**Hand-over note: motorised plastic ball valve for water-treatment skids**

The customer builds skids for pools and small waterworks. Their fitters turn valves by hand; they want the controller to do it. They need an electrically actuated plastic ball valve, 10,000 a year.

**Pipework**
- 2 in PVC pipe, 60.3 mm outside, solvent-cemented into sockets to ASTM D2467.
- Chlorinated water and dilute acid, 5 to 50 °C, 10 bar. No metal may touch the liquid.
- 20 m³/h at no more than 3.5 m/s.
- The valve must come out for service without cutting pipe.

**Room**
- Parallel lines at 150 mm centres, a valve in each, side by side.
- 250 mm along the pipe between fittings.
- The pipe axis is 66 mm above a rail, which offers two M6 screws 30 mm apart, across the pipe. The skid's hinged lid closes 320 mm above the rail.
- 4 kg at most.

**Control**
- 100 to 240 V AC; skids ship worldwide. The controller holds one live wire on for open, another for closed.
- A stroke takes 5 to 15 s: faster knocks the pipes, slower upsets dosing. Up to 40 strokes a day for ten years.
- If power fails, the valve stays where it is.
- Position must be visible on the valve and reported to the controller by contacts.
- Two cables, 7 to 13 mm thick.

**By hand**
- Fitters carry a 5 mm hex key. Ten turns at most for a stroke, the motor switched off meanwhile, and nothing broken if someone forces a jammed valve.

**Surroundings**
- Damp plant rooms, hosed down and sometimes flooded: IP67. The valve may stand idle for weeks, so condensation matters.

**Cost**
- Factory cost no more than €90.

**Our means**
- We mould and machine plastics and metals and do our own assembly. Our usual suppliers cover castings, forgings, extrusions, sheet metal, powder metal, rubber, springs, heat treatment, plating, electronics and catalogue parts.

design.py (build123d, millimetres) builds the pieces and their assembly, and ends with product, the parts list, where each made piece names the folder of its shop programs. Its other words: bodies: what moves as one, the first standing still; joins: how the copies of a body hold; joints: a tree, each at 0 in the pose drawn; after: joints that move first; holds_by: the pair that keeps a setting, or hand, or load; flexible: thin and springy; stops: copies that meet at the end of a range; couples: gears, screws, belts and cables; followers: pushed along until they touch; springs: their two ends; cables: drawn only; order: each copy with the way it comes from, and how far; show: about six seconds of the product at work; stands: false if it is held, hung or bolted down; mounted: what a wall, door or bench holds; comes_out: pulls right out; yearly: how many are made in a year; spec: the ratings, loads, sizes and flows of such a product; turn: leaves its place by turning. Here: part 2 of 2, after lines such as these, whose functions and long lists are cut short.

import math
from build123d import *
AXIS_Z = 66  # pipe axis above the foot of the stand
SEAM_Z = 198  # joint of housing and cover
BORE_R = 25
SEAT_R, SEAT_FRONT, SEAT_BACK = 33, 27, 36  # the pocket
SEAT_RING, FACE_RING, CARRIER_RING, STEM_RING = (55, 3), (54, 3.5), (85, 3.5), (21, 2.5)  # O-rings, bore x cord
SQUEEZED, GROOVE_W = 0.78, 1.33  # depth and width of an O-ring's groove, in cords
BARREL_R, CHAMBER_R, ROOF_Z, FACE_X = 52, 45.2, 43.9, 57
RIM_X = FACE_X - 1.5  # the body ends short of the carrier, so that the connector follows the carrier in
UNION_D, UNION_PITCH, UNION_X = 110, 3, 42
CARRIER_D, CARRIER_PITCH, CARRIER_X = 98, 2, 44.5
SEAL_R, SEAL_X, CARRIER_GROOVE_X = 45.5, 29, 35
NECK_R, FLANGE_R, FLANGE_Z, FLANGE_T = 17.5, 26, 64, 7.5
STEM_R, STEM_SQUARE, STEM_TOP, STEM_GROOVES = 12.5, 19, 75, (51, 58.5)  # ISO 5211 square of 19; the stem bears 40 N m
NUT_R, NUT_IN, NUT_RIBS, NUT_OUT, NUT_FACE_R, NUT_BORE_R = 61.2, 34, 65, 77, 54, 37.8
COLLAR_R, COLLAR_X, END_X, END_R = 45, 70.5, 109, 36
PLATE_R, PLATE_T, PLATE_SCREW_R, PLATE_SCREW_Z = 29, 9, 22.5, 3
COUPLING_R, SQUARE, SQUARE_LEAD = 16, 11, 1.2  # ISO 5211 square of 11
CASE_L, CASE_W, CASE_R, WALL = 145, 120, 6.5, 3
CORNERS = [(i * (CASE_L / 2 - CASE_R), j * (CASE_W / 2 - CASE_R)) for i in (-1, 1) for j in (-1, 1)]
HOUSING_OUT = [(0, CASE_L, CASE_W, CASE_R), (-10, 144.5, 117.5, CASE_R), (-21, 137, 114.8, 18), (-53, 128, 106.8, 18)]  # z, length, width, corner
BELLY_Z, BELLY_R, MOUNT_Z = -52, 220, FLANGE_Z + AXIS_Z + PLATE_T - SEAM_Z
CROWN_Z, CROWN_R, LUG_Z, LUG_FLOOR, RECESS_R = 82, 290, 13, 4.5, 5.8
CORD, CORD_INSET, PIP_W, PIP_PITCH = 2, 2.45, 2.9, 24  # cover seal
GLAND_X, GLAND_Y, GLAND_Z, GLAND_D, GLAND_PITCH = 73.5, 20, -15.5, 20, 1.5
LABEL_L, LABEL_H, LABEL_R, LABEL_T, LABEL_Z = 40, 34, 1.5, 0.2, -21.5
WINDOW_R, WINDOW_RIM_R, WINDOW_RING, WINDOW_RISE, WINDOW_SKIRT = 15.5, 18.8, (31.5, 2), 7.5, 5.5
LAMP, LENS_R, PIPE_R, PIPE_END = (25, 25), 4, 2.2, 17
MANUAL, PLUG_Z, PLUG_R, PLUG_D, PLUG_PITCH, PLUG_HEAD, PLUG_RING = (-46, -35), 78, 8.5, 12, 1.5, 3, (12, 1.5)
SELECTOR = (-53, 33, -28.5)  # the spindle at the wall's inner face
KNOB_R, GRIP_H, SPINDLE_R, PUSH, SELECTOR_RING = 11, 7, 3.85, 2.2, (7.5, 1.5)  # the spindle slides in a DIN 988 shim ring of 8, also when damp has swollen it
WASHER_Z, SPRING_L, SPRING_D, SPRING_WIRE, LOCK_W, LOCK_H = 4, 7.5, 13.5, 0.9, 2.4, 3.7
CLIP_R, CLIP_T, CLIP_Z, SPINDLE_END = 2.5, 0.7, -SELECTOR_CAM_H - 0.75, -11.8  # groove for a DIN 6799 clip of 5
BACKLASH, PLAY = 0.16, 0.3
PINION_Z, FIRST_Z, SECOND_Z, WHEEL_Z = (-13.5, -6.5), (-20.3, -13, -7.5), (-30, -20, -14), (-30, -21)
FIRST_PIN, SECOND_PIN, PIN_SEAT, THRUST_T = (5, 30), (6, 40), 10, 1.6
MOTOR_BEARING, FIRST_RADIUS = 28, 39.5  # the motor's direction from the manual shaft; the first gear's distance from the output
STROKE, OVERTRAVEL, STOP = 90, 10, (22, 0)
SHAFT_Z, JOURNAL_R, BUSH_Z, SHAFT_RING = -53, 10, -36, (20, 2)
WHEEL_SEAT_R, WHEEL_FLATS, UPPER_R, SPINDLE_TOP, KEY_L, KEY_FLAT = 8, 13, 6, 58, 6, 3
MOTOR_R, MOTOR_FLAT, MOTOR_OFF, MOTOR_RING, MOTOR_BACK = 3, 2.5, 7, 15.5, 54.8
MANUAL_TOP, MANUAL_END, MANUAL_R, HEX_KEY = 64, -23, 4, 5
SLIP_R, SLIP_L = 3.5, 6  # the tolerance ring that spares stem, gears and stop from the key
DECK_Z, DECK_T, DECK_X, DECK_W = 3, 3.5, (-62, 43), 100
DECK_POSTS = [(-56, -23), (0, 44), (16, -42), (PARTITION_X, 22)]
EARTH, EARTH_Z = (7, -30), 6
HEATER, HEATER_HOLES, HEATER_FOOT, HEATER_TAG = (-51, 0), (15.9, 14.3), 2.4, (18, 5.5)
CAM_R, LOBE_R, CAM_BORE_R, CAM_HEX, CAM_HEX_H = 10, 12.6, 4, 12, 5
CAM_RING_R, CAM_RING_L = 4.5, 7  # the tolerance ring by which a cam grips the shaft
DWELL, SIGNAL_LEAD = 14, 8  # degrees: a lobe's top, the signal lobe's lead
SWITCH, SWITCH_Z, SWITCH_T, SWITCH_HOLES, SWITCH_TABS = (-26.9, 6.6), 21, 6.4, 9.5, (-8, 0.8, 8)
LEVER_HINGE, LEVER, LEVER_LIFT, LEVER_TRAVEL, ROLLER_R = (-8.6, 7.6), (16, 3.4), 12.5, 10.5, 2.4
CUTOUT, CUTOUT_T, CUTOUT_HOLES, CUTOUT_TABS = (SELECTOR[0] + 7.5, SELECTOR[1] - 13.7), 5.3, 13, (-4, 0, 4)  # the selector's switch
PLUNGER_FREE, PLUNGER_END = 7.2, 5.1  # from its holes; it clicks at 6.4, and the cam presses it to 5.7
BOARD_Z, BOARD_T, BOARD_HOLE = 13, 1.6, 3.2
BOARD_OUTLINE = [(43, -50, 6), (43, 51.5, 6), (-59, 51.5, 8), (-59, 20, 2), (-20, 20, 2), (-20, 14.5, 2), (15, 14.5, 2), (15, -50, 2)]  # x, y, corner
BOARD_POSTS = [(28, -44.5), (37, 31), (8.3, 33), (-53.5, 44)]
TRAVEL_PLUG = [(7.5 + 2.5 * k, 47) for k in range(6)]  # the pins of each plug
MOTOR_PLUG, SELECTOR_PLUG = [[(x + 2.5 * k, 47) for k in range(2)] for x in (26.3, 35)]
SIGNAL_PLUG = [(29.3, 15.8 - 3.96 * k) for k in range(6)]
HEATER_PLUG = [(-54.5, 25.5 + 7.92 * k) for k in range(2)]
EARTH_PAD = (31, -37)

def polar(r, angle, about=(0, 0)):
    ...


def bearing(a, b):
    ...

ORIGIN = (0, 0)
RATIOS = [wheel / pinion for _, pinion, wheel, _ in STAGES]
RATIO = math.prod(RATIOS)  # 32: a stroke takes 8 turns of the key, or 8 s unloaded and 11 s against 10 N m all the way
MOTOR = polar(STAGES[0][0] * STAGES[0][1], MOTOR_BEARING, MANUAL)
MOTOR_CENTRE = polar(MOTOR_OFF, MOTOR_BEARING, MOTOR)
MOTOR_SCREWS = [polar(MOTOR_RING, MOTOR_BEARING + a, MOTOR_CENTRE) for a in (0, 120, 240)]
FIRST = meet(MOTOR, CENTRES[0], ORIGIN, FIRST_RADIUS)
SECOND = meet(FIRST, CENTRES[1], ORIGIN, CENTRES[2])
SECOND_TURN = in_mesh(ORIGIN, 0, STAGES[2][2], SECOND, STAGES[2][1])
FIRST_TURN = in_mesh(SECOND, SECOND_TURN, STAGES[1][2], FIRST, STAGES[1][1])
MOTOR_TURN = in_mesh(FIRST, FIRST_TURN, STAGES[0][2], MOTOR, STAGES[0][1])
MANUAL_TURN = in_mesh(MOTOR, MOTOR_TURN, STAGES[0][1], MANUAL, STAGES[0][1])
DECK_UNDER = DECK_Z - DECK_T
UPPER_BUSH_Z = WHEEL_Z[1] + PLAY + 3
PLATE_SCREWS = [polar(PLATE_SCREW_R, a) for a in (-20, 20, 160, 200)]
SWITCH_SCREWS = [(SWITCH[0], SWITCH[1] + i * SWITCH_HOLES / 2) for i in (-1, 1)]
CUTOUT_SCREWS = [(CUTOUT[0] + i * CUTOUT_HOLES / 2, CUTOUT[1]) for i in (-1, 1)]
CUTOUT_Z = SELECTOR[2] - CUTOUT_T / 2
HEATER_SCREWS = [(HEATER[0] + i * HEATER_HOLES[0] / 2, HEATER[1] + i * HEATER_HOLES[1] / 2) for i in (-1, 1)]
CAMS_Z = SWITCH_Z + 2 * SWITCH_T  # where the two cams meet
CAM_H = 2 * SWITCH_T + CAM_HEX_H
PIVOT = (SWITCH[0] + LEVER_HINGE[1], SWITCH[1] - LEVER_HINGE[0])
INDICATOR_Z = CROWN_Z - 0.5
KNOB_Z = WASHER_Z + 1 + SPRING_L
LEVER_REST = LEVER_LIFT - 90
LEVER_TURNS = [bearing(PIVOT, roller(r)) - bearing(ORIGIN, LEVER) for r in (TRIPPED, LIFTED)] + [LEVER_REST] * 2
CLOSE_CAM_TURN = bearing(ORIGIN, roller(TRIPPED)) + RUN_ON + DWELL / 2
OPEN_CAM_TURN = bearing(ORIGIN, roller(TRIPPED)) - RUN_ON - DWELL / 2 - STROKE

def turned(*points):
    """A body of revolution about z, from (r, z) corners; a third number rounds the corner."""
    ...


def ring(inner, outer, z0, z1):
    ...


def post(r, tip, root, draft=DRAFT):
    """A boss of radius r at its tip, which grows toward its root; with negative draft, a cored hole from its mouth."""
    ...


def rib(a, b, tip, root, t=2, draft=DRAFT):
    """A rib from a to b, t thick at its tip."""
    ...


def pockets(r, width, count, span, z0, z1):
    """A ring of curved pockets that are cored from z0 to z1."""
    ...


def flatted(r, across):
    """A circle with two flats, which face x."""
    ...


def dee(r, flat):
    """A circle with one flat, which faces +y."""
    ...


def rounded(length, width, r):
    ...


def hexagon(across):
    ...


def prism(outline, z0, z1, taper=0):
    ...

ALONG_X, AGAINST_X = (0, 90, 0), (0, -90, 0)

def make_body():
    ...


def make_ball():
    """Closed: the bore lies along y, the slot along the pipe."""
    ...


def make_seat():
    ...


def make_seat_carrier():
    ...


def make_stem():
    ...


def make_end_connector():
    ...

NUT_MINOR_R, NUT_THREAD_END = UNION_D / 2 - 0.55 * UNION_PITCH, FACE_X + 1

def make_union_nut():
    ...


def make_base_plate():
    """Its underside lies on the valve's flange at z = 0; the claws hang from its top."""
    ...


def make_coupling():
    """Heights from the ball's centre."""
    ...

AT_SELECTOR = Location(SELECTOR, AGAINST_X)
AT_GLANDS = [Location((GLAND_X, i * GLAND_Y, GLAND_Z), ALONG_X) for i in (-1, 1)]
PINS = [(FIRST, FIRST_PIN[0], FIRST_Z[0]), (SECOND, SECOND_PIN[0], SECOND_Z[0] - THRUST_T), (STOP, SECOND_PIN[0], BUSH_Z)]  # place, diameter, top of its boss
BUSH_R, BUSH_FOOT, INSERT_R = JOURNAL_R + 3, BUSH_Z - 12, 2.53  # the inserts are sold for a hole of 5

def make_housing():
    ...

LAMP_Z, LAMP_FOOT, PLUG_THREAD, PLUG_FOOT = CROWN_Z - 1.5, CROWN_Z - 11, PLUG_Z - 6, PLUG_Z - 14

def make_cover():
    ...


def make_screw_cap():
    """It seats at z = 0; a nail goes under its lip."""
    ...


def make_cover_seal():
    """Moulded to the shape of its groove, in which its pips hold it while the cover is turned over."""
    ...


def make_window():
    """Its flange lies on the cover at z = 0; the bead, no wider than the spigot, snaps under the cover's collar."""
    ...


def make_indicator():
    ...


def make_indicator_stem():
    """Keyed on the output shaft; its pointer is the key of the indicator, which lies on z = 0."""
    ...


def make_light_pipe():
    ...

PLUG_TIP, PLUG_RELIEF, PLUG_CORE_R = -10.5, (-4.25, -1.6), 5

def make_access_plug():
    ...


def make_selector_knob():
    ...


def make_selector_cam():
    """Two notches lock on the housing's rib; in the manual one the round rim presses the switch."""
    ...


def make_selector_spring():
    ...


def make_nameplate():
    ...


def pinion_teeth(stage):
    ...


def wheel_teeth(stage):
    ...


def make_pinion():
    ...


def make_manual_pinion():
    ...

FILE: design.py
def cluster(stage, levels, pin):
    """The wheel of one stage above the pinion of the next."""
    with BuildPart() as gear:
        add(prism(pinion_teeth(stage + 1), *levels[:2]))
        add(prism(wheel_teeth(stage), *levels[1:]))
        add(ring(0, pin[0] / 2 + 0.06, levels[0], levels[2]), mode=Mode.SUBTRACT)
    return gear.part


def make_first_gear():
    return cluster(0, FIRST_Z, FIRST_PIN)


def make_second_gear():
    return cluster(1, SECOND_Z, SECOND_PIN)

def make_output_wheel():
    spare = math.degrees(PLAY / STOP[0])
    with BuildPart() as wheel:
        with BuildSketch(Plane.XY.offset(WHEEL_Z[0])):
            add(wheel_teeth(2))
            add(flatted(WHEEL_SEAT_R + 0.06, WHEEL_FLATS + 0.12), rotation=90, mode=Mode.SUBTRACT)
            SlotArc(Edge.make_circle(STOP[0], start_angle=spare - STROKE - OVERTRAVEL, end_angle=OVERTRAVEL - spare), SECOND_PIN[0] + 2 * PLAY, mode=Mode.SUBTRACT)  # its ends meet the stop pin
            with PolarLocations(19.5, 4, 55, 160, endpoint=True):
                Circle(5.5, mode=Mode.SUBTRACT)
        extrude(amount=WHEEL_Z[1] - WHEEL_Z[0])
    return wheel.part


SHAFT_UPPER = [(CAM_BORE_R - 0.5, SPINDLE_TOP), (CAM_BORE_R, SPINDLE_TOP - 0.5), (CAM_BORE_R, CAMS_Z - CAM_H), (UPPER_R - 0.52, CAMS_Z - CAM_H), (UPPER_R - 0.02, CAMS_Z - CAM_H - 0.5),
               (UPPER_R - 0.02, WHEEL_Z[1]), (WHEEL_SEAT_R, WHEEL_Z[1]), (WHEEL_SEAT_R, WHEEL_Z[0]), (JOURNAL_R + 2, WHEEL_Z[0])]
SHAFT_LOWER = [(JOURNAL_R - 0.52, SHAFT_Z), (JOURNAL_R - 0.02, SHAFT_Z + 1), (JOURNAL_R - 0.02, BUSH_Z + 3), (JOURNAL_R + 2, BUSH_Z + 3)]
SQUARE_PILOT, SQUARE_MOUTH, SQUARE_DEEP, HEX_PILOT, HEX_DEEP, CHIP_ROOM, CENTRE_DEEP = 11.5, 15, 12, 5.2, 7, 2, 2.5


def drilled(d, z0, z1):
    return turned((0, z0), (d / 2, z0), (d / 2, z1), (0, z1 + math.copysign(0.18 * d, z1 - z0)))


def countersink(d, z):
    """The lead-in of a hole that goes up from z."""
    return turned((0, z), (d / 2, z), (0, z + d / 2))


def make_output_shaft():
    with BuildPart() as shaft:
        add(turned((0, SPINDLE_TOP - CENTRE_DEEP), (CENTRE_DEEP * math.tan(math.radians(30)), SPINDLE_TOP), *SHAFT_UPPER, *SHAFT_LOWER[::-1], (0, SHAFT_Z)))
        with BuildSketch(Plane.XY.offset(WHEEL_Z[0])):  # flats for the wheel
            with GridLocations(0, WHEEL_FLATS + 4, 1, 2):
                Rectangle(2 * WHEEL_SEAT_R, 4)
        extrude(amount=WHEEL_Z[1] - WHEEL_Z[0], mode=Mode.SUBTRACT)
        with Locations((0, KEY_FLAT + 2, SPINDLE_TOP)):  # flat for the indicator
            Box(10, 4, 2 * KEY_L, mode=Mode.SUBTRACT)
        add(countersink(SQUARE_MOUTH, SHAFT_Z), mode=Mode.SUBTRACT)
        add(drilled(SQUARE_PILOT, SHAFT_Z, SHAFT_Z + SQUARE_DEEP + CHIP_ROOM), mode=Mode.SUBTRACT)
        with Locations((0, 0, SHAFT_Z)):
            Box(SQUARE + 0.05, SQUARE + 0.05, 2 * SQUARE_DEEP, mode=Mode.SUBTRACT)
    return shaft.part


MANUAL_LOWER = [(MOTOR_FLAT - 0.4, MANUAL_END), (MOTOR_FLAT - 0.05, MANUAL_END + 0.4), (MOTOR_FLAT - 0.05, PINION_Z[0]), (MOTOR_R, PINION_Z[0] + 0.6), (MOTOR_R, PINION_Z[1]), (MANUAL_R - 0.03, PINION_Z[1]), (MANUAL_R - 0.03, DECK_Z + 2), (MANUAL_R, DECK_Z + 2.5)]


def make_manual_shaft():
    with BuildPart() as shaft:
        add(turned((0, MANUAL_END), *MANUAL_LOWER, (MANUAL_R, MANUAL_TOP - 0.3), (MANUAL_R - 0.3, MANUAL_TOP), (0, MANUAL_TOP)))
        add(drilled(HEX_PILOT, MANUAL_TOP, MANUAL_TOP - HEX_DEEP - CHIP_ROOM), mode=Mode.SUBTRACT)
        add(prism(hexagon(HEX_KEY + 0.08), MANUAL_TOP, MANUAL_TOP - HEX_DEEP), mode=Mode.SUBTRACT)  # for an ISO 2936 key
    return shaft.part


DECK_BORES = [(ORIGIN, 18), (MANUAL, 12)]  # H7; the bushes are sold oversize, r6
SEAT_PLAYS, SEAT_LEAD = (0.15, 0.03, 0.15), 2  # the output's bush and the second pin locate the deck; the other two seats are relieved
SEAT_MOUTHS = (FIRST_Z[2] + PLAY, SECOND_Z[2] + PLAY, UPPER_BUSH_Z)
DECK_SEATS = [(at, d + play, mouth, top - PIN_SEAT + length + 1)  # place, diameter, mouth, and the end that shuts the pin in
              for (at, d, top), (_, length), play, mouth in zip(PINS, (FIRST_PIN, SECOND_PIN, SECOND_PIN), SEAT_PLAYS, SEAT_MOUTHS)]
DECK_HOLES = [(MOTOR, 12.3), *[(at, 3.4) for at in MOTOR_SCREWS], *[(at, 4.5) for at in DECK_POSTS]]
DECK_TAPS = [(at, 3, 2.5, BOARD_Z, 6) for at in BOARD_POSTS] + [(at, 2, 1.6, SWITCH_Z, 6) for at in SWITCH_SCREWS]  # place, thread, drill, face, depth
DECK_THROUGH_TAPS = [(EARTH, 4, 3.3, EARTH_Z), *[(at, 2, 1.6, DECK_Z) for at in HEATER_SCREWS]]


def deck_casting():
    with BuildPart() as deck:
        add(Pos(sum(DECK_X) / 2, 0) * prism(rounded(DECK_X[1] - DECK_X[0], DECK_W, 12), DECK_UNDER, DECK_Z, 3))
        pins = list(zip((FIRST, SECOND, STOP), (5, 6.5, 7), SEAT_MOUTHS))
        for at, r, tip in [(ORIGIN, 12, UPPER_BUSH_Z), (MANUAL, 8.5, PINION_Z[1] + PLAY), *pins]:
            add(Pos(at) * post(r, tip, DECK_UNDER, 2))
        for at, _, tip in pins:  # webs that close the force between each pin and the output's bush
            add(rib(ORIGIN, at, tip + 1, DECK_UNDER, 3.5, 2))
        with Locations(*BOARD_POSTS):
            add(post(3, BOARD_Z, DECK_Z, 2))
        add(rib(*SWITCH_SCREWS, SWITCH_Z, DECK_Z, 4.6, 1.5))
        add(Pos(EARTH) * post(4.3, EARTH_Z, DECK_Z, 5))
        fillet([edge for side in deck.faces().sort_by(SortBy.AREA)[-2:] for root in side.inner_wires() for edge in root.edges()], 0.6)
        add([Pos(at) * post(d / 2 - 0.9, DECK_Z, UPPER_BUSH_Z, 1.5) for at, d, *_ in DECK_BORES + DECK_SEATS], mode=Mode.SUBTRACT)
    return deck.part


def make_deck():
    with BuildPart() as deck:
        add(deck_casting())
        for at, d, *_ in DECK_BORES + DECK_HOLES + DECK_THROUGH_TAPS:
            add(Pos(at) * ring(0, d / 2, UPPER_BUSH_Z, EARTH_Z), mode=Mode.SUBTRACT)
        for at, d, mouth, end in DECK_SEATS:
            add([Pos(at) * drilled(d, mouth, end), Pos(at) * countersink(round(d) + SEAT_LEAD, mouth)], mode=Mode.SUBTRACT)
        for at, d, drill, top, deep in DECK_TAPS:
            add([Pos(at) * ring(0, d / 2, top, top - deep), Pos(at) * drilled(drill, top, top - deep - 2)], mode=Mode.SUBTRACT)
    return deck.part


def lobe(dwell):
    """A round with one raised arc and straight ramps up to it."""
    ramp = dwell / 2 + math.degrees(math.acos(CAM_R / LOBE_R))
    with BuildSketch() as track:
        with BuildLine():
            for r, angle, middle in ((LOBE_R, dwell / 2, 0), (CAM_R, ramp, 180)):
                ThreePointArc(polar(r, -angle), polar(r, middle), polar(r, angle))
            for side in (-1, 1):
                Line(polar(LOBE_R, side * dwell / 2), polar(CAM_R, side * ramp))
        make_face()
    return track.sketch


def make_cam():
    """The signal track, the travel track, and flats for a 12 mm spanner."""
    with BuildPart() as cam:
        add(prism(lobe(DWELL + 2 * SIGNAL_LEAD), 0, SWITCH_T - 0.5, 0.55))
        add(prism(lobe(DWELL), 0, 2 * SWITCH_T - 1, 0.6))
        add(prism(hexagon(CAM_HEX - 0.1), 2 * SWITCH_T - 1, CAM_H, 0.6))
        add(post(CAM_BORE_R + 0.04, CAM_H, 0, 0.55), mode=Mode.SUBTRACT)
        add(post(CAM_RING_R + 0.04, 0, CAM_RING_L + 0.3, -0.55), mode=Mode.SUBTRACT)
        add(pockets(7.4, 2, 3, 75, 0, 2 * SWITCH_T - 3), mode=Mode.SUBTRACT)
    return cam.part

def board_outline():
    with BuildSketch() as outline:
        Polygon(*[corner[:2] for corner in BOARD_OUTLINE], align=None)
        for x, y, r in BOARD_OUTLINE:
            fillet(outline.vertices().sort_by_distance((x, y))[0], r)
    return outline.sketch


def make_circuit_board():
    with BuildPart() as board:
        add(prism(board_outline(), 0, BOARD_T))
        with Locations(*BOARD_POSTS):
            Hole(BOARD_HOLE / 2)
        with Locations(EARTH_PAD):
            Hole(0.75)
    return board.part


# ---- Bought parts


def make_o_ring(size):
    return Torus(sum(size) / 2, size[1] / 2)


def make_selector_clip():
    with BuildPart() as clip:
        with BuildSketch():
            Circle(5.5)
            Circle(CLIP_R, mode=Mode.SUBTRACT)
            Polygon((0, 2.05), (-2, 2.05), (-6, 3), (-6, -3), (-2, -2.05), (0, -2.05), align=None, mode=Mode.SUBTRACT)
        extrude(amount=CLIP_T)
    return clip.part


def make_screw(d, length, head, high):
    with BuildPart() as screw:
        add(turned((0, -length), (d / 2, -length), (d / 2, 0), (head / 2, 0), (head / 2, high, high / 2), (0, high)))
        with Locations((0, 0, high)):
            for turn in (0, 90):
                Box(head / 2, d / 5, high, rotation=(0, 0, turn), mode=Mode.SUBTRACT)
    return screw.part


def make_plate_screw():
    with BuildPart() as screw:
        add(turned((0, -12), (2, -12), (2, -2.48), (4.48, 0), (0, 0)))
        add(prism(hexagon(2.5), 0, -1.8), mode=Mode.SUBTRACT)
    return screw.part

def make_switch_screw():
    with BuildPart() as screw:
        add(turned((0, -30), (1, -30), (1, 0), (1.9, 0), (1.9, 2, 0.2), (0, 2)))
        add(prism(hexagon(1.5), 2, 1), mode=Mode.SUBTRACT)
    return screw.part


def make_flanged_bush(bore, outside, length, flange):
    return turned((bore / 2, 3), (flange / 2, 3), (flange / 2, 0), (outside / 2, 0), (outside / 2, 3 - length), (bore / 2, 3 - length))


def make_gland():
    """Shut by the blanking plug that it comes with."""
    with BuildPart() as gland:
        add(turned((0, -8), (10, -8), (10, 0), (12.5, 0), (12.5, 1), (10.6, 1), (10.6, 8), (12, 8), (12, 27, 5), (6.5, 27), (6.5, 25), (0, 25)))
        for z0, z1 in ((1, 6.5), (7.5, 17)):
            add(prism(hexagon(25), z0, z1), rotation=(0, 0, 30))
        add(post(6.9, -8, 7, 0), mode=Mode.SUBTRACT)
    return gland.part


def make_motor():
    with BuildPart() as motor:
        with Locations((0, -MOTOR_OFF)):
            add(turned((0, 0), (18.5, 0), (18.5, -24), (17.25, -24), (17.25, -MOTOR_BACK, 2), (5, -MOTOR_BACK), (5, -MOTOR_BACK - 2.5), (0, -MOTOR_BACK - 2.5)))
            with PolarLocations(MOTOR_RING, 6, 30):
                Cylinder(1.5, 6, mode=Mode.SUBTRACT)
            with Locations((-11, 0, -MOTOR_BACK - 3), (11, 0, -MOTOR_BACK - 3)):
                Box(0.5, 3, 6)
        add(ring(0, 6, 0, 6))
        Cylinder(MOTOR_R + 0.03, 12, mode=Mode.SUBTRACT)
    return motor.part


def make_motor_shaft():
    with BuildPart() as shaft:
        add(ring(0, MOTOR_R, -5.9, 9))
        add(prism(dee(MOTOR_R, MOTOR_FLAT), 9, 21))
    return shaft.part


def switch_case(length, low, high, thick, pitch, hole, tabs, tab_l, tab_w):
    with BuildPart() as case:
        with BuildSketch():
            with Locations((0, (high + low) / 2)):
                Rectangle(length, high - low)
            with GridLocations(pitch, 0, 2, 1):
                Circle(hole / 2, mode=Mode.SUBTRACT)
        extrude(amount=thick)
        with Locations(*[(x, low - tab_l / 2, thick / 2) for x in tabs]):
            Box(0.5, tab_l, tab_w)
    return case.part


def make_limit_switch():
    with BuildPart() as case:
        add(switch_case(19.8, -2.9, 7.3, SWITCH_T, SWITCH_HOLES, 2.35, SWITCH_TABS, 6.4, 3.2))
        with Locations((*LEVER_HINGE, SWITCH_T / 2)):
            Cylinder(0.65, 3.8, mode=Mode.SUBTRACT)
    return case.part


def make_switch_lever():
    with BuildPart() as lever:
        Cylinder(0.6, 3.6)
        with Locations((LEVER[0] / 2, 0)):
            Box(LEVER[0], 0.3, 3.6)
        with Locations((LEVER[0], LEVER[1] / 2)):
            Box(2, LEVER[1] + 0.3, 3.6)
        with Locations(LEVER):
            Cylinder(ROLLER_R, 3)
    return lever.part


def make_cutout_switch():
    with BuildPart() as case:
        add(switch_case(18.5, -2.7, PLUNGER_END - 0.3, CUTOUT_T, CUTOUT_HOLES, 3.3, CUTOUT_TABS, 3.5, 1.2))
        with Locations(*[(i * 9, PLUNGER_END, 0) for i in (-1, 1)]):  # the ears are lower than the body
            Box(4.7, 4.7, 3 * CUTOUT_T, mode=Mode.SUBTRACT)
        with Locations((0, PLUNGER_END, CUTOUT_T / 2)):
            Cylinder(0.9, 7, rotation=(90, 0, 0), mode=Mode.SUBTRACT)
    return case.part


def make_cutout_plunger():
    return turned((0, 4), (0.85, 4), (0.85, PLUNGER_FREE, 0.7), (0, PLUNGER_FREE))


def make_heater():
    reach, high = HEATER_TAG
    with BuildPart() as heater:
        add(prism(rounded(21, 20, 0.5), 0, HEATER_FOOT))
        add(prism(rounded(11, 20, 0.5), 0, 2 * high))
        with Locations((0, 0, high)):
            Cylinder(0.9, 2 * reach, rotation=(90, 0, 0))
        with Locations(*[(x - HEATER[0], y - HEATER[1]) for x, y in HEATER_SCREWS]):
            Hole(1.2)
    return heater.part


def make_earth_tag():
    with BuildPart() as tag:
        add(ring(2.15, 4, 0, 0.75))
        with Locations((5.5, 0, 0.375)):
            Box(5, 2.8, 0.75)
        with Locations((12, 0, 1.65)):
            Cylinder(2.15, 10, rotation=ALONG_X)
    return tag.part


def on_case(at, z, turn=0):
    return Location((*at, SEAM_Z + z), (0, 0, turn))


if __name__ == "__main__":
    valve, case, over = Pos(0, 0, AXIS_Z), Pos(0, 0, SEAM_Z), Rot(0, 180, 0)
    ends = [valve * Rot(AGAINST_X), valve * Rot(ALONG_X)]
    selector = case * AT_SELECTOR
    lean = math.atan2(HOUSING_OUT[0][2] - HOUSING_OUT[1][2], -2 * HOUSING_OUT[1][0])
    seat, connector, nut, cam = make_seat(), make_end_connector(), make_union_nut(), make_cam()
    switch, lever, gland, screw_cap = make_limit_switch(), make_switch_lever(), make_gland(), make_screw_cap()
    insert, case_screw, short_screw, plate_screw = ring(2, 2.5, -8, 0), make_screw(4, 12, 8, 3.1), make_screw(3, 6, 5.6, 2.4), make_plate_screw()
    long_pin, cam_ring = ring(0, SECOND_PIN[0] / 2, 0, SECOND_PIN[1]), ring(CAM_BORE_R - 0.02, CAM_RING_R + 0.02, 0.3, CAM_RING_L + 0.3)
    cams = [on_case(ORIGIN, CAMS_Z, CLOSE_CAM_TURN) * Rot(180, 0, 0), on_case(ORIGIN, CAMS_Z, OPEN_CAM_TURN)]
    assembly = Compound(children=[
        valve * make_body(),  # Body-1
        valve * make_ball(),  # Ball-1
        *[end * seat for end in ends],  # Seat
        ends[1] * make_seat_carrier(),  # Seat carrier-1
        valve * make_stem(),  # Stem-1
        *[end * connector for end in ends],  # End connector
        *[end * nut for end in ends],  # Union nut
        *[end * Pos(0, 0, SEAT_BACK + SEAT_RING[1] * SQUEEZED / 2) * make_o_ring(SEAT_RING) for end in ends],  # Seat O-ring
        *[end * Pos(0, 0, FACE_X - FACE_RING[1] * SQUEEZED / 2) * make_o_ring(FACE_RING) for end in ends],  # Face O-ring
        ends[1] * Pos(0, 0, CARRIER_GROOVE_X) * make_o_ring(CARRIER_RING),  # Carrier O-ring-1
        *[valve * Pos(0, 0, z) * make_o_ring(STEM_RING) for z in STEM_GROOVES],  # Stem O-ring
        valve * Pos(0, 0, FLANGE_Z) * make_base_plate(),  # Base plate-1
        valve * make_coupling(),  # Coupling-1
        *[on_case(at, MOUNT_Z - PLATE_T + PLATE_SCREW_Z + 0.32) * over * plate_screw for at in PLATE_SCREWS],  # Plate screw
        case * make_housing(),  # Housing-1
        *[on_case(at, 0) * insert for at in CORNERS],  # Insert
        *[on_case(at, DECK_UNDER) * insert for at in DECK_POSTS],  # Insert
        *[on_case(at, MOUNT_Z) * over * insert for at in PLATE_SCREWS],  # Insert
        *[case * at * gland for at in AT_GLANDS],  # Cable gland
        Location((0, -CASE_W / 2 - LABEL_Z * math.tan(lean), SEAM_Z + LABEL_Z), (90 + math.degrees(lean), 0, 0)) * make_nameplate(),  # Nameplate-1
        selector * make_selector_knob(),  # Selector knob-1
        selector * make_selector_cam(),  # Selector cam-1
        selector * Pos(0, 0, CLIP_Z) * make_selector_clip(),  # Selector clip-1
        selector * Pos(0, 0, WASHER_Z - 1) * make_o_ring(SELECTOR_RING),  # Selector O-ring-1
        selector * Pos(0, 0, WASHER_Z) * ring(4.03, 7, 0, 1),  # Selector washer-1
        selector * Pos(0, 0, WASHER_Z + 1) * make_selector_spring(),  # Selector spring-1
        on_case(CUTOUT, CUTOUT_Z) * make_cutout_switch(),  # Selector switch-1
        on_case(CUTOUT, SELECTOR[2]) * Rot(-90, 0, 0) * make_cutout_plunger(),  # Selector switch plunger-1
        *[on_case(at, CUTOUT_Z + CUTOUT_T) * make_screw(2.9, 13, 5.5, 2.4) for at in CUTOUT_SCREWS],  # Selector switch screw
        on_case(ORIGIN, BUSH_FOOT - 1.35) * make_o_ring(SHAFT_RING),  # Shaft O-ring-1
        on_case(ORIGIN, BUSH_Z) * make_flanged_bush(20, 26, 15, 32),  # Lower bush-1
        on_case(ORIGIN, UPPER_BUSH_Z) * over * make_flanged_bush(12, 18, 12, 24),  # Upper bush-1
        on_case(MANUAL, PINION_Z[1] + PLAY) * ring(MANUAL_R, 6, 0, 8),  # Manual bush-1
        on_case(FIRST, FIRST_Z[0] - PIN_SEAT) * ring(0, FIRST_PIN[0] / 2, 0, FIRST_PIN[1]),  # Short pin-1
        *[on_case(at, top - PIN_SEAT) * long_pin for at, _, top in PINS[1:]],  # Long pin
        on_case(SECOND, SECOND_Z[0] - THRUST_T) * ring(3.2, 6, 0, THRUST_T),  # Thrust washer-1
        case * make_output_shaft(),  # Output shaft-1
        case * make_output_wheel(),  # Output wheel-1
        on_case(SECOND, 0, SECOND_TURN) * make_second_gear(),  # Second gear-1
        on_case(FIRST, 0, FIRST_TURN) * make_first_gear(),  # First gear-1
        on_case(MOTOR, 0, MOTOR_TURN) * make_pinion(),  # Pinion-1
        on_case(MANUAL, 0, MANUAL_TURN) * make_manual_pinion(),  # Manual pinion-1
        on_case(MANUAL, PINION_Z[1]) * ring(MOTOR_R - 0.02, SLIP_R + 0.02, -SLIP_L, 0),  # Tolerance ring-1
        on_case(MANUAL, 0, MANUAL_TURN) * make_manual_shaft(),  # Manual shaft-1
        case * make_deck(),  # Deck-1
        *[on_case(at, DECK_Z) * make_screw(4, 10, 8, 3.1) for at in DECK_POSTS],  # Deck screw
        on_case(MOTOR, DECK_Z, MOTOR_BEARING + 90) * over * make_motor(),  # Gear motor-1
        on_case(MOTOR, DECK_Z, MOTOR_TURN) * over * make_motor_shaft(),  # Gear motor shaft-1
        *[on_case(at, DECK_UNDER) * over * short_screw for at in MOTOR_SCREWS],  # Motor screw
        on_case(EARTH, EARTH_Z, bearing(EARTH, EARTH_PAD)) * make_earth_tag(),  # Earth tag-1
        on_case(EARTH, EARTH_Z + 0.75) * ring(2.05, 3.8, 0, 0.9),  # Earth washer-1
        on_case(EARTH, EARTH_Z + 0.75 + 0.9) * make_screw(4, 8, 8, 3.1),  # Earth screw-1
        on_case(HEATER, DECK_Z) * make_heater(),  # Space heater-1
        *[on_case(at, DECK_Z + HEATER_FOOT) * make_screw(2, 5, 4, 1.6) for at in HEATER_SCREWS],  # Heater screw
        on_case(ORIGIN, BOARD_Z) * make_circuit_board(),  # Circuit board-1
        *[on_case(at, BOARD_Z + BOARD_T) * short_screw for at in BOARD_POSTS],  # Board screw
        *[place * cam_ring for place in cams],  # Friction ring
        *[place * cam for place in cams],  # Cam
        *[on_case(SWITCH, SWITCH_Z + k * SWITCH_T, -90) * switch for k in range(4)],  # Limit switch
        *[on_case(PIVOT, SWITCH_Z + (k + 0.5) * SWITCH_T, turn) * lever for k, turn in enumerate(LEVER_TURNS)],  # Limit switch lever
        *[on_case(at, SWITCH_Z + 4 * SWITCH_T) * make_switch_screw() for at in SWITCH_SCREWS],  # Switch screw
        on_case(ORIGIN, INDICATOR_Z) * make_indicator_stem(),  # Indicator stem-1
        on_case(ORIGIN, INDICATOR_Z) * make_indicator(),  # Indicator-1
        on_case(ORIGIN, CORD * 0.375) * make_cover_seal(),  # Cover seal-1
        case * make_cover(),  # Cover-1
        *[on_case(at, LUG_FLOOR) * case_screw for at in CORNERS],  # Cover screw
        *[on_case(at, LUG_Z) * screw_cap for at in CORNERS],  # Screw cap
        on_case(ORIGIN, CROWN_Z - WINDOW_RING[1] * SQUEEZED / 2) * make_o_ring(WINDOW_RING),  # Window O-ring-1
        on_case(ORIGIN, CROWN_Z) * make_window(),  # Window-1
        on_case(LAMP, LAMP_Z) * make_light_pipe(),  # Light pipe-1
        on_case(MANUAL, PLUG_Z - PLUG_HEAD + 0.5 - PLUG_RING[1] * SQUEEZED / 2) * make_o_ring(PLUG_RING),  # Plug O-ring-1
        on_case(MANUAL, PLUG_Z - PLUG_HEAD + 0.5) * make_access_plug(),  # Access plug-1
    ])


def made(folder, material, finish, **more):
    return {"folder": folder, "material": material, "finish": finish, **more}


def thread(male, d, pitch, start, end):
    return {"male": male, "d": d, "pitch": pitch, "from": start, "to": end}


def o_ring(size, rubber):
    return {"bought": "ORING %gx%g" % size, "material": "rubber " + rubber, "finish": "black rubber"}


def at(place, z):
    return [*place, SEAM_Z + z]


def copies(piece, count):
    return [f"{piece}-{k + 1}" for k in range(count)]


def put(names, way, travel, **more):
    return {"put": [names] if isinstance(names, str) else names, "from": way, "travel": travel, **more}


def tab(switch, k):
    """The end of a limit switch's terminal."""
    return at((SWITCH[0] - 8.3, SWITCH[1] - SWITCH_TABS[k]), SWITCH_Z + (switch + 0.5) * SWITCH_T)


def wire(colour, start, way, pad, *between):
    """From a sleeved terminal down into a plug on the board."""
    return {"d": 1.3, "finish": colour + " plastic", "through": [["frame", start, way], *[["frame", *point] for point in between], ["frame", at(pad, BOARD_Z + BOARD_T), DOWN]]}


UP, DOWN, RIGHT, LEFT, BACK, FRONT = [0, 0, 1], [0, 0, -1], [1, 0, 0], [-1, 0, 0], [0, 1, 0], [0, -1, 0]
GREY, BLACK = "#565a64 plastic", "#2c2d30 plastic"
GEAR_MOTOR = "gear motor 37 mm, 12 V, 60 rpm, 0.5 N m"  # it would stall at 1.8 N m and 2 A; the board holds it to 1.1 A, which is 25 N m at the stem
LIMIT_SWITCH = "changeover microswitch with roller lever and solder tabs, case 20 x 10 x 6.4, 5 A 250 V"
SELECTOR_SWITCH = "sealed changeover microswitch with long-stroke pin plunger, case 18.5 x 7.5 x 5.3, M3 holes 13 apart, 2 A 12 V DC"
BRONZE = {"material": "sintered bronze SINT-A50, oil-soaked", "finish": "bronze"}
HARDENED = {"material": "hardened steel, 60 HRC", "finish": "ground steel"}
STAINLESS = {"material": "stainless steel 304", "finish": "stainless steel"}
SPRING_STRIP = {"material": "spring steel", "finish": "steel"}
KNOB_AT = at(SELECTOR[:2], SELECTOR[2])

product = {
    "name": "Electrically actuated plastic ball valve",
    "yearly": 10000,
    "pieces": {
        "Body": made("body", "PVC, chlorinated (CPVC)", GREY, threads=[*[thread(True, UNION_D, UNION_PITCH, [i * end, 0, 0], [i * UNION_X, 0, 0]) for i, end in ((-1, FACE_X), (1, RIM_X))], thread(False, CARRIER_D, CARRIER_PITCH, [RIM_X, 0, 0], [CARRIER_X, 0, 0])]),
        "Ball": made("ball", "PVC", GREY),
        "Seat": made("seat", "PTFE", "white plastic"),
        "Seat carrier": made("seat_carrier", "PVC, chlorinated (CPVC)", GREY, threads=[thread(True, CARRIER_D, CARRIER_PITCH, [0, 0, CARRIER_X], [0, 0, FACE_X])]),
        "Stem": made("stem", "PVC", GREY),
        "End connector": made("end_connector", "PVC", GREY),

        "Union nut": made("union_nut", "PVC, chlorinated (CPVC)", GREY, threads=[thread(False, UNION_D, UNION_PITCH, [0, 0, NUT_IN], [0, 0, NUT_THREAD_END])]),
        "Base plate": made("base_plate", "PA6-GF30", BLACK),
        "Coupling": made("coupling", "sintered stainless steel", "stainless steel"),
        "Housing": made("housing", "PBT-GF30 V0", BLACK, threads=[thread(False, GLAND_D, GLAND_PITCH, [GLAND_X, i * GLAND_Y, GLAND_Z], [GLAND_X - 8, i * GLAND_Y, GLAND_Z]) for i in (-1, 1)]),
        "Cover": made("cover", "PC V0", "#2590f5 plastic", threads=[thread(False, PLUG_D, PLUG_PITCH, [*MANUAL, PLUG_THREAD], [*MANUAL, PLUG_FOOT])]),
        "Cover seal": made("cover_seal", "rubber EPDM", "black rubber"),
        "Screw cap": made("screw_cap", "TPE", BLACK),
        "Window": made("window", "PC", "clear"),
        "Indicator": made("indicator", "ABS V0", "#f5dc3c plastic"),
        "Indicator stem": made("indicator_stem", "ABS V0", BLACK),
        "Light pipe": made("light_pipe", "PC", "clear"),

        "Access plug": made("access_plug", "PA6-GF30", BLACK, threads=[thread(True, PLUG_D, PLUG_PITCH, [0, 0, PLUG_TIP], [0, 0, PLUG_RELIEF[0]])]),
        "Selector knob": made("selector_knob", "PA6-GF30", BLACK),
        "Selector cam": made("selector_cam", "acetal (POM)", "white plastic"),
        "Selector spring": made("selector_spring", "stainless steel 304", "stainless steel"),
        "Nameplate": made("nameplate", "PET", "#d8d6da plastic"),
        "Deck": made("deck", "aluminium A380", "aluminium"),
        "Output shaft": made("output_shaft", "stainless steel 303", "stainless steel"),
        "Manual shaft": made("manual_shaft", "stainless steel 303", "stainless steel"),
        "Output wheel": made("output_wheel", "sintered steel", "steel"),
        "Second gear": made("second_gear", "sintered steel", "steel"),
        "First gear": made("first_gear", "sintered steel", "steel"),
        "Pinion": made("pinion", "sintered steel", "steel"),
        "Manual pinion": made("manual_pinion", "sintered steel", "steel"),
        "Cam": made("cam", "PBT-GF30 V0", BLACK),
        "Circuit board": made("circuit_board", "FR4", "green"),
        "Seat O-ring": o_ring(SEAT_RING, "EPDM"),
        "Face O-ring": o_ring(FACE_RING, "EPDM"),
        "Carrier O-ring": o_ring(CARRIER_RING, "EPDM"),
        "Stem O-ring": o_ring(STEM_RING, "EPDM"),
        "Shaft O-ring": o_ring(SHAFT_RING, "NBR"),
        "Selector O-ring": o_ring(SELECTOR_RING, "NBR"),
        "Window O-ring": o_ring(WINDOW_RING, "EPDM"),
        "Plug O-ring": o_ring(PLUG_RING, "EPDM"),
        "Insert": {"bought": "INSERT M4x8"},
        "Plate screw": {"bought": "ISO10642 M4x12", **STAINLESS},
        "Cover screw": {"bought": "ISO7045 M4x12", **STAINLESS},
        "Deck screw": {"bought": "ISO7045 M4x10"},
        "Earth screw": {"bought": "ISO7045 M4x8"},
        "Earth washer": {"bought": "spring lock washer M4, DIN 127 B, 4.1 x 7.6 x 0.9", "material": "spring steel", "finish": "zinc steel"},
        "Motor screw": {"bought": "ISO7045 M3x6"},  # the gearbox takes 3 mm of thread at most; these and the switch screws get thread locker
        "Heater screw": {"bought": "ISO7045 M2x5"},
        "Board screw": {"bought": "ISO7045 M3x6"},
        "Switch screw": {"bought": "ISO4762 M2x30"},
        "Selector clip": {"bought": "DIN6799 5", "flexible": True},
        "Selector switch screw": {"bought": "TAPPING 2.9x13"},
        "Selector washer": {"bought": "shim ring 8 x 14 x 1, stainless steel, DIN 988", **STAINLESS},
        "Thrust washer": {"bought": "ISO7089 M6"},
        "Lower bush": {"bought": "flanged sintered bush 20 x 26 x 15, flange 32 x 3", **BRONZE},
        "Upper bush": {"bought": "flanged sintered bush 12 x 18 x 12, flange 24 x 3", **BRONZE},
        "Manual bush": {"bought": "sintered bronze bush 8 x 12 x 8", **BRONZE},
        "Short pin": {"bought": "hardened dowel pin 5 m6 x 30, steel, ISO 8734", **HARDENED},
        "Long pin": {"bought": "hardened dowel pin 6 m6 x 40, steel, ISO 8734", **HARDENED},
        "Cable gland": {"bought": "cable gland M20 x 1.5, cable 7 to 13 mm, nylon, IP68, with sealing ring and blanking plug", "material": "pa6", "finish": BLACK, "grams": 14, "threads": [thread(True, GLAND_D, GLAND_PITCH, [0, 0, 0], [0, 0, -8])]},
        "Gear motor": {"bought": GEAR_MOTOR, "material": "steel", "finish": "zinc steel", "grams": 158,
                       "threads": [thread(False, 3, 0.5, [*place, 0], [*place, -3]) for place in [polar(MOTOR_RING, 30 + 60 * k, (0, -MOTOR_OFF)) for k in range(6)]]},
        "Gear motor shaft": {"bought": GEAR_MOTOR, "material": "steel", "finish": "steel", "grams": 7},
        "Limit switch": {"bought": LIMIT_SWITCH, "material": "pbt", "finish": "black plastic", "grams": 1.6},
        "Limit switch lever": {"bought": LIMIT_SWITCH, "material": "stainless steel 301", "finish": "stainless steel", "grams": 0.25},
        "Selector switch": {"bought": SELECTOR_SWITCH, "material": "pbt", "finish": "black plastic", "grams": 0.5},
        "Selector switch plunger": {"bought": SELECTOR_SWITCH, "material": "pbt", "finish": "red plastic", "grams": 0.01},
        "Tolerance ring": {"bought": "tolerance ring 6 x 7 x 6, slipping at 1 N m", **SPRING_STRIP, "grams": 0.15},
        "Friction ring": {"bought": "tolerance ring 8 x 9 x 7 for a plastic hub, slipping at 0.3 N m", **SPRING_STRIP, "grams": 0.15},
        "Space heater": {"bought": "aluminium-housed wirewound resistor 10k, 15 W, 265 V, giving 5 W at 230 V", "material": "aluminium", "finish": "aluminium", "grams": 7},
        "Earth tag": {"bought": "ring terminal for an M4 stud, crimped on 0.75 mm2 wire", "material": "copper, tinned", "finish": "tin", "grams": 0.6},
    },
    "bodies": {
        "frame": ["Body-1"],
        # Square, flats and slot have about 2 degrees of play in all, and the closed ball floats along the pipe
        "output": ["Output shaft-1", "Output wheel-1", "Coupling-1", "Stem-1", "Ball-1", "Indicator stem-1", "Indicator-1", *copies("Stem O-ring", 2)],
        "second": ["Second gear-1"],
        "first": ["First gear-1"],
        "rotor": ["Gear motor shaft-1", "Pinion-1"],
        "manual": ["Manual shaft-1", "Tolerance ring-1", "Manual pinion-1"],
        "plug": ["Access plug-1"],
        "selector": ["Selector knob-1", "Selector cam-1", "Selector clip-1"],
        "plunger": ["Selector switch plunger-1"],
        **{f"cam {k}": [f"Cam-{k}", f"Friction ring-{k}"] for k in (1, 2)},
        **{f"lever {k}": [f"Limit switch lever-{k}"] for k in (1, 2, 3, 4)},
    },
    "joins": [
        *[[name, "Housing-1", "press"] for name in copies("Insert", 12)],  # set hot, so that their undrawn knurls melt into the walls
        *[[name, "Housing-1", "press"] for name in [*copies("Long pin", 2), "Short pin-1", "Lower bush-1"]],  # deck and shaft also shut them in
        *[[name, "Cover-1", "press"] for name in [*copies("Screw cap", 4), "Cover seal-1"]],
        *[[f"Friction ring-{k}", f"Cam-{k}", "press"] for k in (1, 2)],
        ["Selector washer-1", "Housing-1", "press"],  # a light push fit: the spring's 11 N keep it seated
        ["Upper bush-1", "Deck-1", "press"], ["Manual bush-1", "Deck-1", "press"],
        ["Pinion-1", "Gear motor shaft-1", "glue"], ["Indicator-1", "Indicator stem-1", "glue"],
        *[["Tolerance ring-1", name, "press"] for name in ("Manual shaft-1", "Manual pinion-1")],  # a clutch, which slips at about 25 N m at the stem
        ["Indicator stem-1", "Output shaft-1", "press"],  # a push fit by hand: the flat drives it and the window keeps it on
        ["Window-1", "Cover-1", "snap"], ["Light pipe-1", "Cover-1", "glue"], ["Nameplate-1", "Housing-1", "glue"], ["Base plate-1", "Body-1", "snap"], ["Selector clip-1", "Selector knob-1", "snap"],
    ],
    "joints": [
        # The limit switches end a powered stroke at 0 and 90; only the key goes on to the stops.
        {"name": "motor", "type": "hinge", "on": "frame", "moves": "rotor", "at": at(MOTOR, 0), "axis": DOWN, "range": [-OVERTRAVEL * RATIO, (STROKE + OVERTRAVEL) * RATIO]},
        {"name": "hand key", "type": "hinge", "on": "frame", "moves": "manual", "at": at(MANUAL, 0), "axis": UP},
        {"name": "first gear", "type": "hinge", "on": "frame", "moves": "first", "at": at(FIRST, FIRST_Z[1]), "axis": UP},
        {"name": "second gear", "type": "hinge", "on": "frame", "moves": "second", "at": at(SECOND, SECOND_Z[1]), "axis": DOWN},
        {"name": "valve", "type": "hinge", "on": "frame", "moves": "output", "at": at(ORIGIN, BUSH_Z), "axis": UP, "range": [-OVERTRAVEL, STROKE + OVERTRAVEL]},
        *[{"name": f"cam {k}", "type": "hinge", "on": "output", "moves": f"cam {k}", "at": at(ORIGIN, CAMS_Z + i * CAM_RING_L / 2), "axis": UP, "holds_by": [f"Friction ring-{k}", "Output shaft-1"]} for k, i in ((1, -1), (2, 1))],
        *[{"name": f"switch {k + 1}", "type": "hinge", "on": "frame", "moves": f"lever {k + 1}", "at": at(PIVOT, SWITCH_Z + (k + 0.5) * SWITCH_T), "axis": DOWN, "range": [turn - LEVER_REST, turn - LEVER_REST + LEVER_TRAVEL]}
          for k, turn in enumerate(LEVER_TURNS)],
        {"name": "selector", "type": "turn-slide", "on": "frame", "moves": "selector", "at": KNOB_AT, "axis": RIGHT, "range": {"slide": [0, PUSH], "turn": [0, 90]}, "after": {"selector.slide": PUSH}},
        {"name": "motor cut-out", "type": "slide", "on": "frame", "moves": "plunger", "at": at((CUTOUT[0], CUTOUT[1] + PLUNGER_END), SELECTOR[2]), "axis": FRONT, "range": [0, PLUNGER_FREE - PLUNGER_END]},
        # Union nuts, seat carrier and glands are screwed tight at fitting and are given no joints
        {"name": "plug", "type": "screw", "on": "frame", "moves": "plug", "at": at(MANUAL, PLUG_FOOT + 4), "axis": UP, "pitch": PLUG_PITCH, "range": [0, 7 * 360], "comes_out": True},
    ],
    "couples": [
        {"follows": "hand key", "drive": "motor", "ratio": 1, "between": ["Manual pinion-1", "Pinion-1"]},
        {"follows": "first gear", "drive": "motor", "ratio": 1 / RATIOS[0], "between": ["First gear-1", "Pinion-1"]},
        {"follows": "second gear", "drive": "first gear", "ratio": 1 / RATIOS[1], "between": ["Second gear-1", "First gear-1"]},
        {"follows": "valve", "drive": "second gear", "ratio": 1 / RATIOS[2], "between": ["Output wheel-1", "Second gear-1"]},
    ],
    "followers": [
        *[{"joint": f"switch {k + 1}", "between": [f"Limit switch lever-{k + 1}", f"Cam-{k // 2 + 1}"], "toward": -1} for k in range(4)],
        {"joint": "motor cut-out", "between": ["Selector switch plunger-1", "Selector cam-1"], "toward": -1},
    ],
    "stops": [{"joint": "valve", "at": end, "between": ["Output wheel-1", "Long pin-2"]} for end in (-OVERTRAVEL, STROKE + OVERTRAVEL)],
    "springs": [{"copy": "Selector spring-1", "from": ["frame", [KNOB_AT[0] - WASHER_Z - 1, *KNOB_AT[1:]]], "to": ["selector", [KNOB_AT[0] - KNOB_Z, *KNOB_AT[1:]]]}],
    "cables": [  # sold unwired: the fitter brings mains and signals through the glands to the board's terminals
        *[wire("white", at((CUTOUT[0] + x, CUTOUT[1] - 6), SELECTOR[2]), FRONT, SELECTOR_PLUG[k], (at((-62.5, 18 - 2 * k), -24), UP), (at((-64.5, 24 - 2 * k), DECK_Z), UP), (at((-50, 44 + 2 * k), 43), RIGHT), (at((25, 44 + 2 * k), 43), RIGHT))
          for k, x in enumerate(CUTOUT_TABS[::2])],
        *[wire("brown", at((HEATER[0], i * HEATER_TAG[0]), DECK_Z + HEATER_TAG[1]), UP, pin, (at((-56 + i, 21), 31 - 2 * i), BACK)) for i, pin in zip((-1, 1), HEATER_PLUG)],  # both lead away from the manual shaft
        *[wire("blue", tab(switch, k), LEFT, TRAVEL_PLUG[pin], (at((-41 - k, 19), 42 + switch), BACK), (at((-5, 34 + 1.5 * pin), 44), RIGHT)) for switch, pins in ((0, (0, 5, 1)), (3, (3, 4, 2))) for k, pin in enumerate(pins)],
        *[wire("grey", tab(switch, k), LEFT, SIGNAL_PLUG[first - k], (at((-46 - k, 17), 50 - first), BACK), (at((0, 26 - first + k), 55), RIGHT)) for switch, first in ((2, 5), (1, 2)) for k in range(3)],
        *[wire(colour, at(polar(11, MOTOR_BEARING + 90 + 180 * k, MOTOR_CENTRE), DECK_Z + MOTOR_BACK + 5), UP, MOTOR_PLUG[k], (at((-19 + 2 * k, 0), 66), BACK), (at((0, 41 - 2 * k), 58), RIGHT)) for k, colour in enumerate(("red", "black"))],
        {"d": 2, "finish": "green plastic", "through": [["frame", at(polar(16, bearing(EARTH, EARTH_PAD), EARTH), EARTH_Z + 1.65), RIGHT], ["frame", at(EARTH_PAD, BOARD_Z), UP]]},
    ],
    "order": [
        {"put": ["Body-1"]},
        put("Seat O-ring-1", RIGHT, 110), put("Seat-1", RIGHT, 110),
        {"group": "stem", "steps": [{"put": ["Stem-1"]}, put("Stem O-ring-1", UP, 40), put("Stem O-ring-2", UP, 30)]},
        {"put": ["@stem"], "path": [[0, 0, -54], [100, 0, 0]]},
        put("Ball-1", RIGHT, 110),
        {"group": "carrier", "steps": [{"put": ["Seat carrier-1"]}, put("Seat O-ring-2", LEFT, 20), put("Seat-2", LEFT, 20), put("Carrier O-ring-1", LEFT, 20)]},
        put("@carrier", RIGHT, 50),
        *[put(f"{piece}-{k}", way, travel) for k, way in ((1, LEFT), (2, RIGHT)) for piece, travel in (("Face O-ring", 10), ("End connector", 20), ("Union nut", 85))],
        put("Coupling-1", UP, 20),
        {"group": "actuator", "steps": [
            {"put": ["Housing-1"]},
            put(copies("Insert", 12)[:8], UP, 15), put(copies("Insert", 12)[8:], DOWN, 15),
            put("Shaft O-ring-1", UP, 60), put("Lower bush-1", UP, 60),
            {"put": ["Selector cam-1"], "path": [[9, 0, 0], [0, 0, 50]]},
            put("Selector O-ring-1", LEFT, 20), put("Selector washer-1", LEFT, 20), put("Selector spring-1", LEFT, 20), put("Selector knob-1", LEFT, 35), put("Selector clip-1", UP, 45),
            put(["Selector switch-1", "Selector switch plunger-1"], UP, 45), put(copies("Selector switch screw", 2), UP, 45),
            put(["Short pin-1", *copies("Long pin", 2)], UP, 55), put("Thrust washer-1", UP, 40),
            put("Output shaft-1", UP, 65), put("Output wheel-1", UP, 100), put("Second gear-1", UP, 45), put("First gear-1", UP, 35),
            {"group": "manual", "steps": [{"put": ["Manual shaft-1"]}, put("Tolerance ring-1", DOWN, 20), put("Manual pinion-1", DOWN, 20)]},
            put("@manual", UP, 35),
            {"group": "deck", "steps": [
                {"put": ["Deck-1"]}, put(["Upper bush-1", "Manual bush-1"], DOWN, 15),
                put(["Gear motor-1", "Gear motor shaft-1"], UP, 30), put(copies("Motor screw", 3), DOWN, 15), put("Pinion-1", DOWN, 15)]},
            put("@deck", UP, 90), put(copies("Deck screw", 4), UP, 15),
            put("Earth tag-1", UP, 15), put("Earth washer-1", UP, 15), put("Earth screw-1", UP, 15), put("Space heater-1", UP, 15), put(copies("Heater screw", 2), UP, 15),
            put("Circuit board-1", UP, 60), put(copies("Board screw", 4), UP, 15),
            *[{"group": f"cam {k}", "steps": [{"put": [f"Cam-{k}"]}, put(f"Friction ring-{k}", way, 10)]} for k, way in ((1, UP), (2, DOWN))],
            put("@cam 1", UP, 50), put("@cam 2", UP, 35),
            *[put([f"Limit switch-{k}", f"Limit switch lever-{k}"], LEFT, 40) for k in (1, 2, 3, 4)],
            put(copies("Switch screw", 2), UP, 35),
            put("Indicator stem-1", UP, 15), put("Indicator-1", UP, 15),
            put(copies("Cable gland", 2), RIGHT, 15), put("Nameplate-1", FRONT, 10),
            put("Base plate-1", DOWN, 15), put(copies("Plate screw", 4), DOWN, 25),
            {"group": "cover", "steps": [
                {"put": ["Cover-1"]}, put("Cover seal-1", DOWN, 10), put("Window O-ring-1", UP, 10), put("Window-1", UP, 15), put("Light pipe-1", UP, 70), put("Plug O-ring-1", UP, 10), put("Access plug-1", UP, 15)]},
            put("@cover", UP, 95), put(copies("Cover screw", 4), UP, 85), put(copies("Screw cap", 4), UP, 75)]},
        put("@actuator", UP, 45),
    ],
    "show": [
        {"light": True, "seconds": 0.4},
        {"move": {"motor": STROKE * RATIO}, "seconds": 2.4, "steady": True},
        {"light": True, "seconds": 0.4},
        {"move": {"selector.slide": PUSH}, "seconds": 0.2},
        {"move": {"selector.turn": 90}, "seconds": 0.5},
        {"move": {"selector.slide": 0}, "seconds": 0.2},
        {"move": {"motor": 0}, "seconds": 2.4, "steady": True},
    ],
    "stands": False,
    "mounted": copies("End connector", 2),
    "spec": {
        "volts": 230, "watts": 15, "ip": 67, "hot": {"Space heater-1": 70},  # always on against condensation; the deck spreads its 5 W
        "work": [{"drive": "motor", "by": "motor", "out": "valve", "travel": STROKE + 2 * OVERTRAVEL, "newtons": 10000, "rated": 500}],
        "loads": [{"in": "Body-1", "bar": 10}, {"joint": "valve", "newton_metres": 25}, {"joint": "hand key", "newton_metres": 1}],
        "flows": [{"of": "water", "bar": 10, "in": [5 - END_X, 0, AXIS_Z], "out": [END_X - 5, 0, AXIS_Z], "open": {"motor": STROKE * RATIO}, "shut": {"motor": 0}, "bore": 2 * BORE_R}],
    },
}
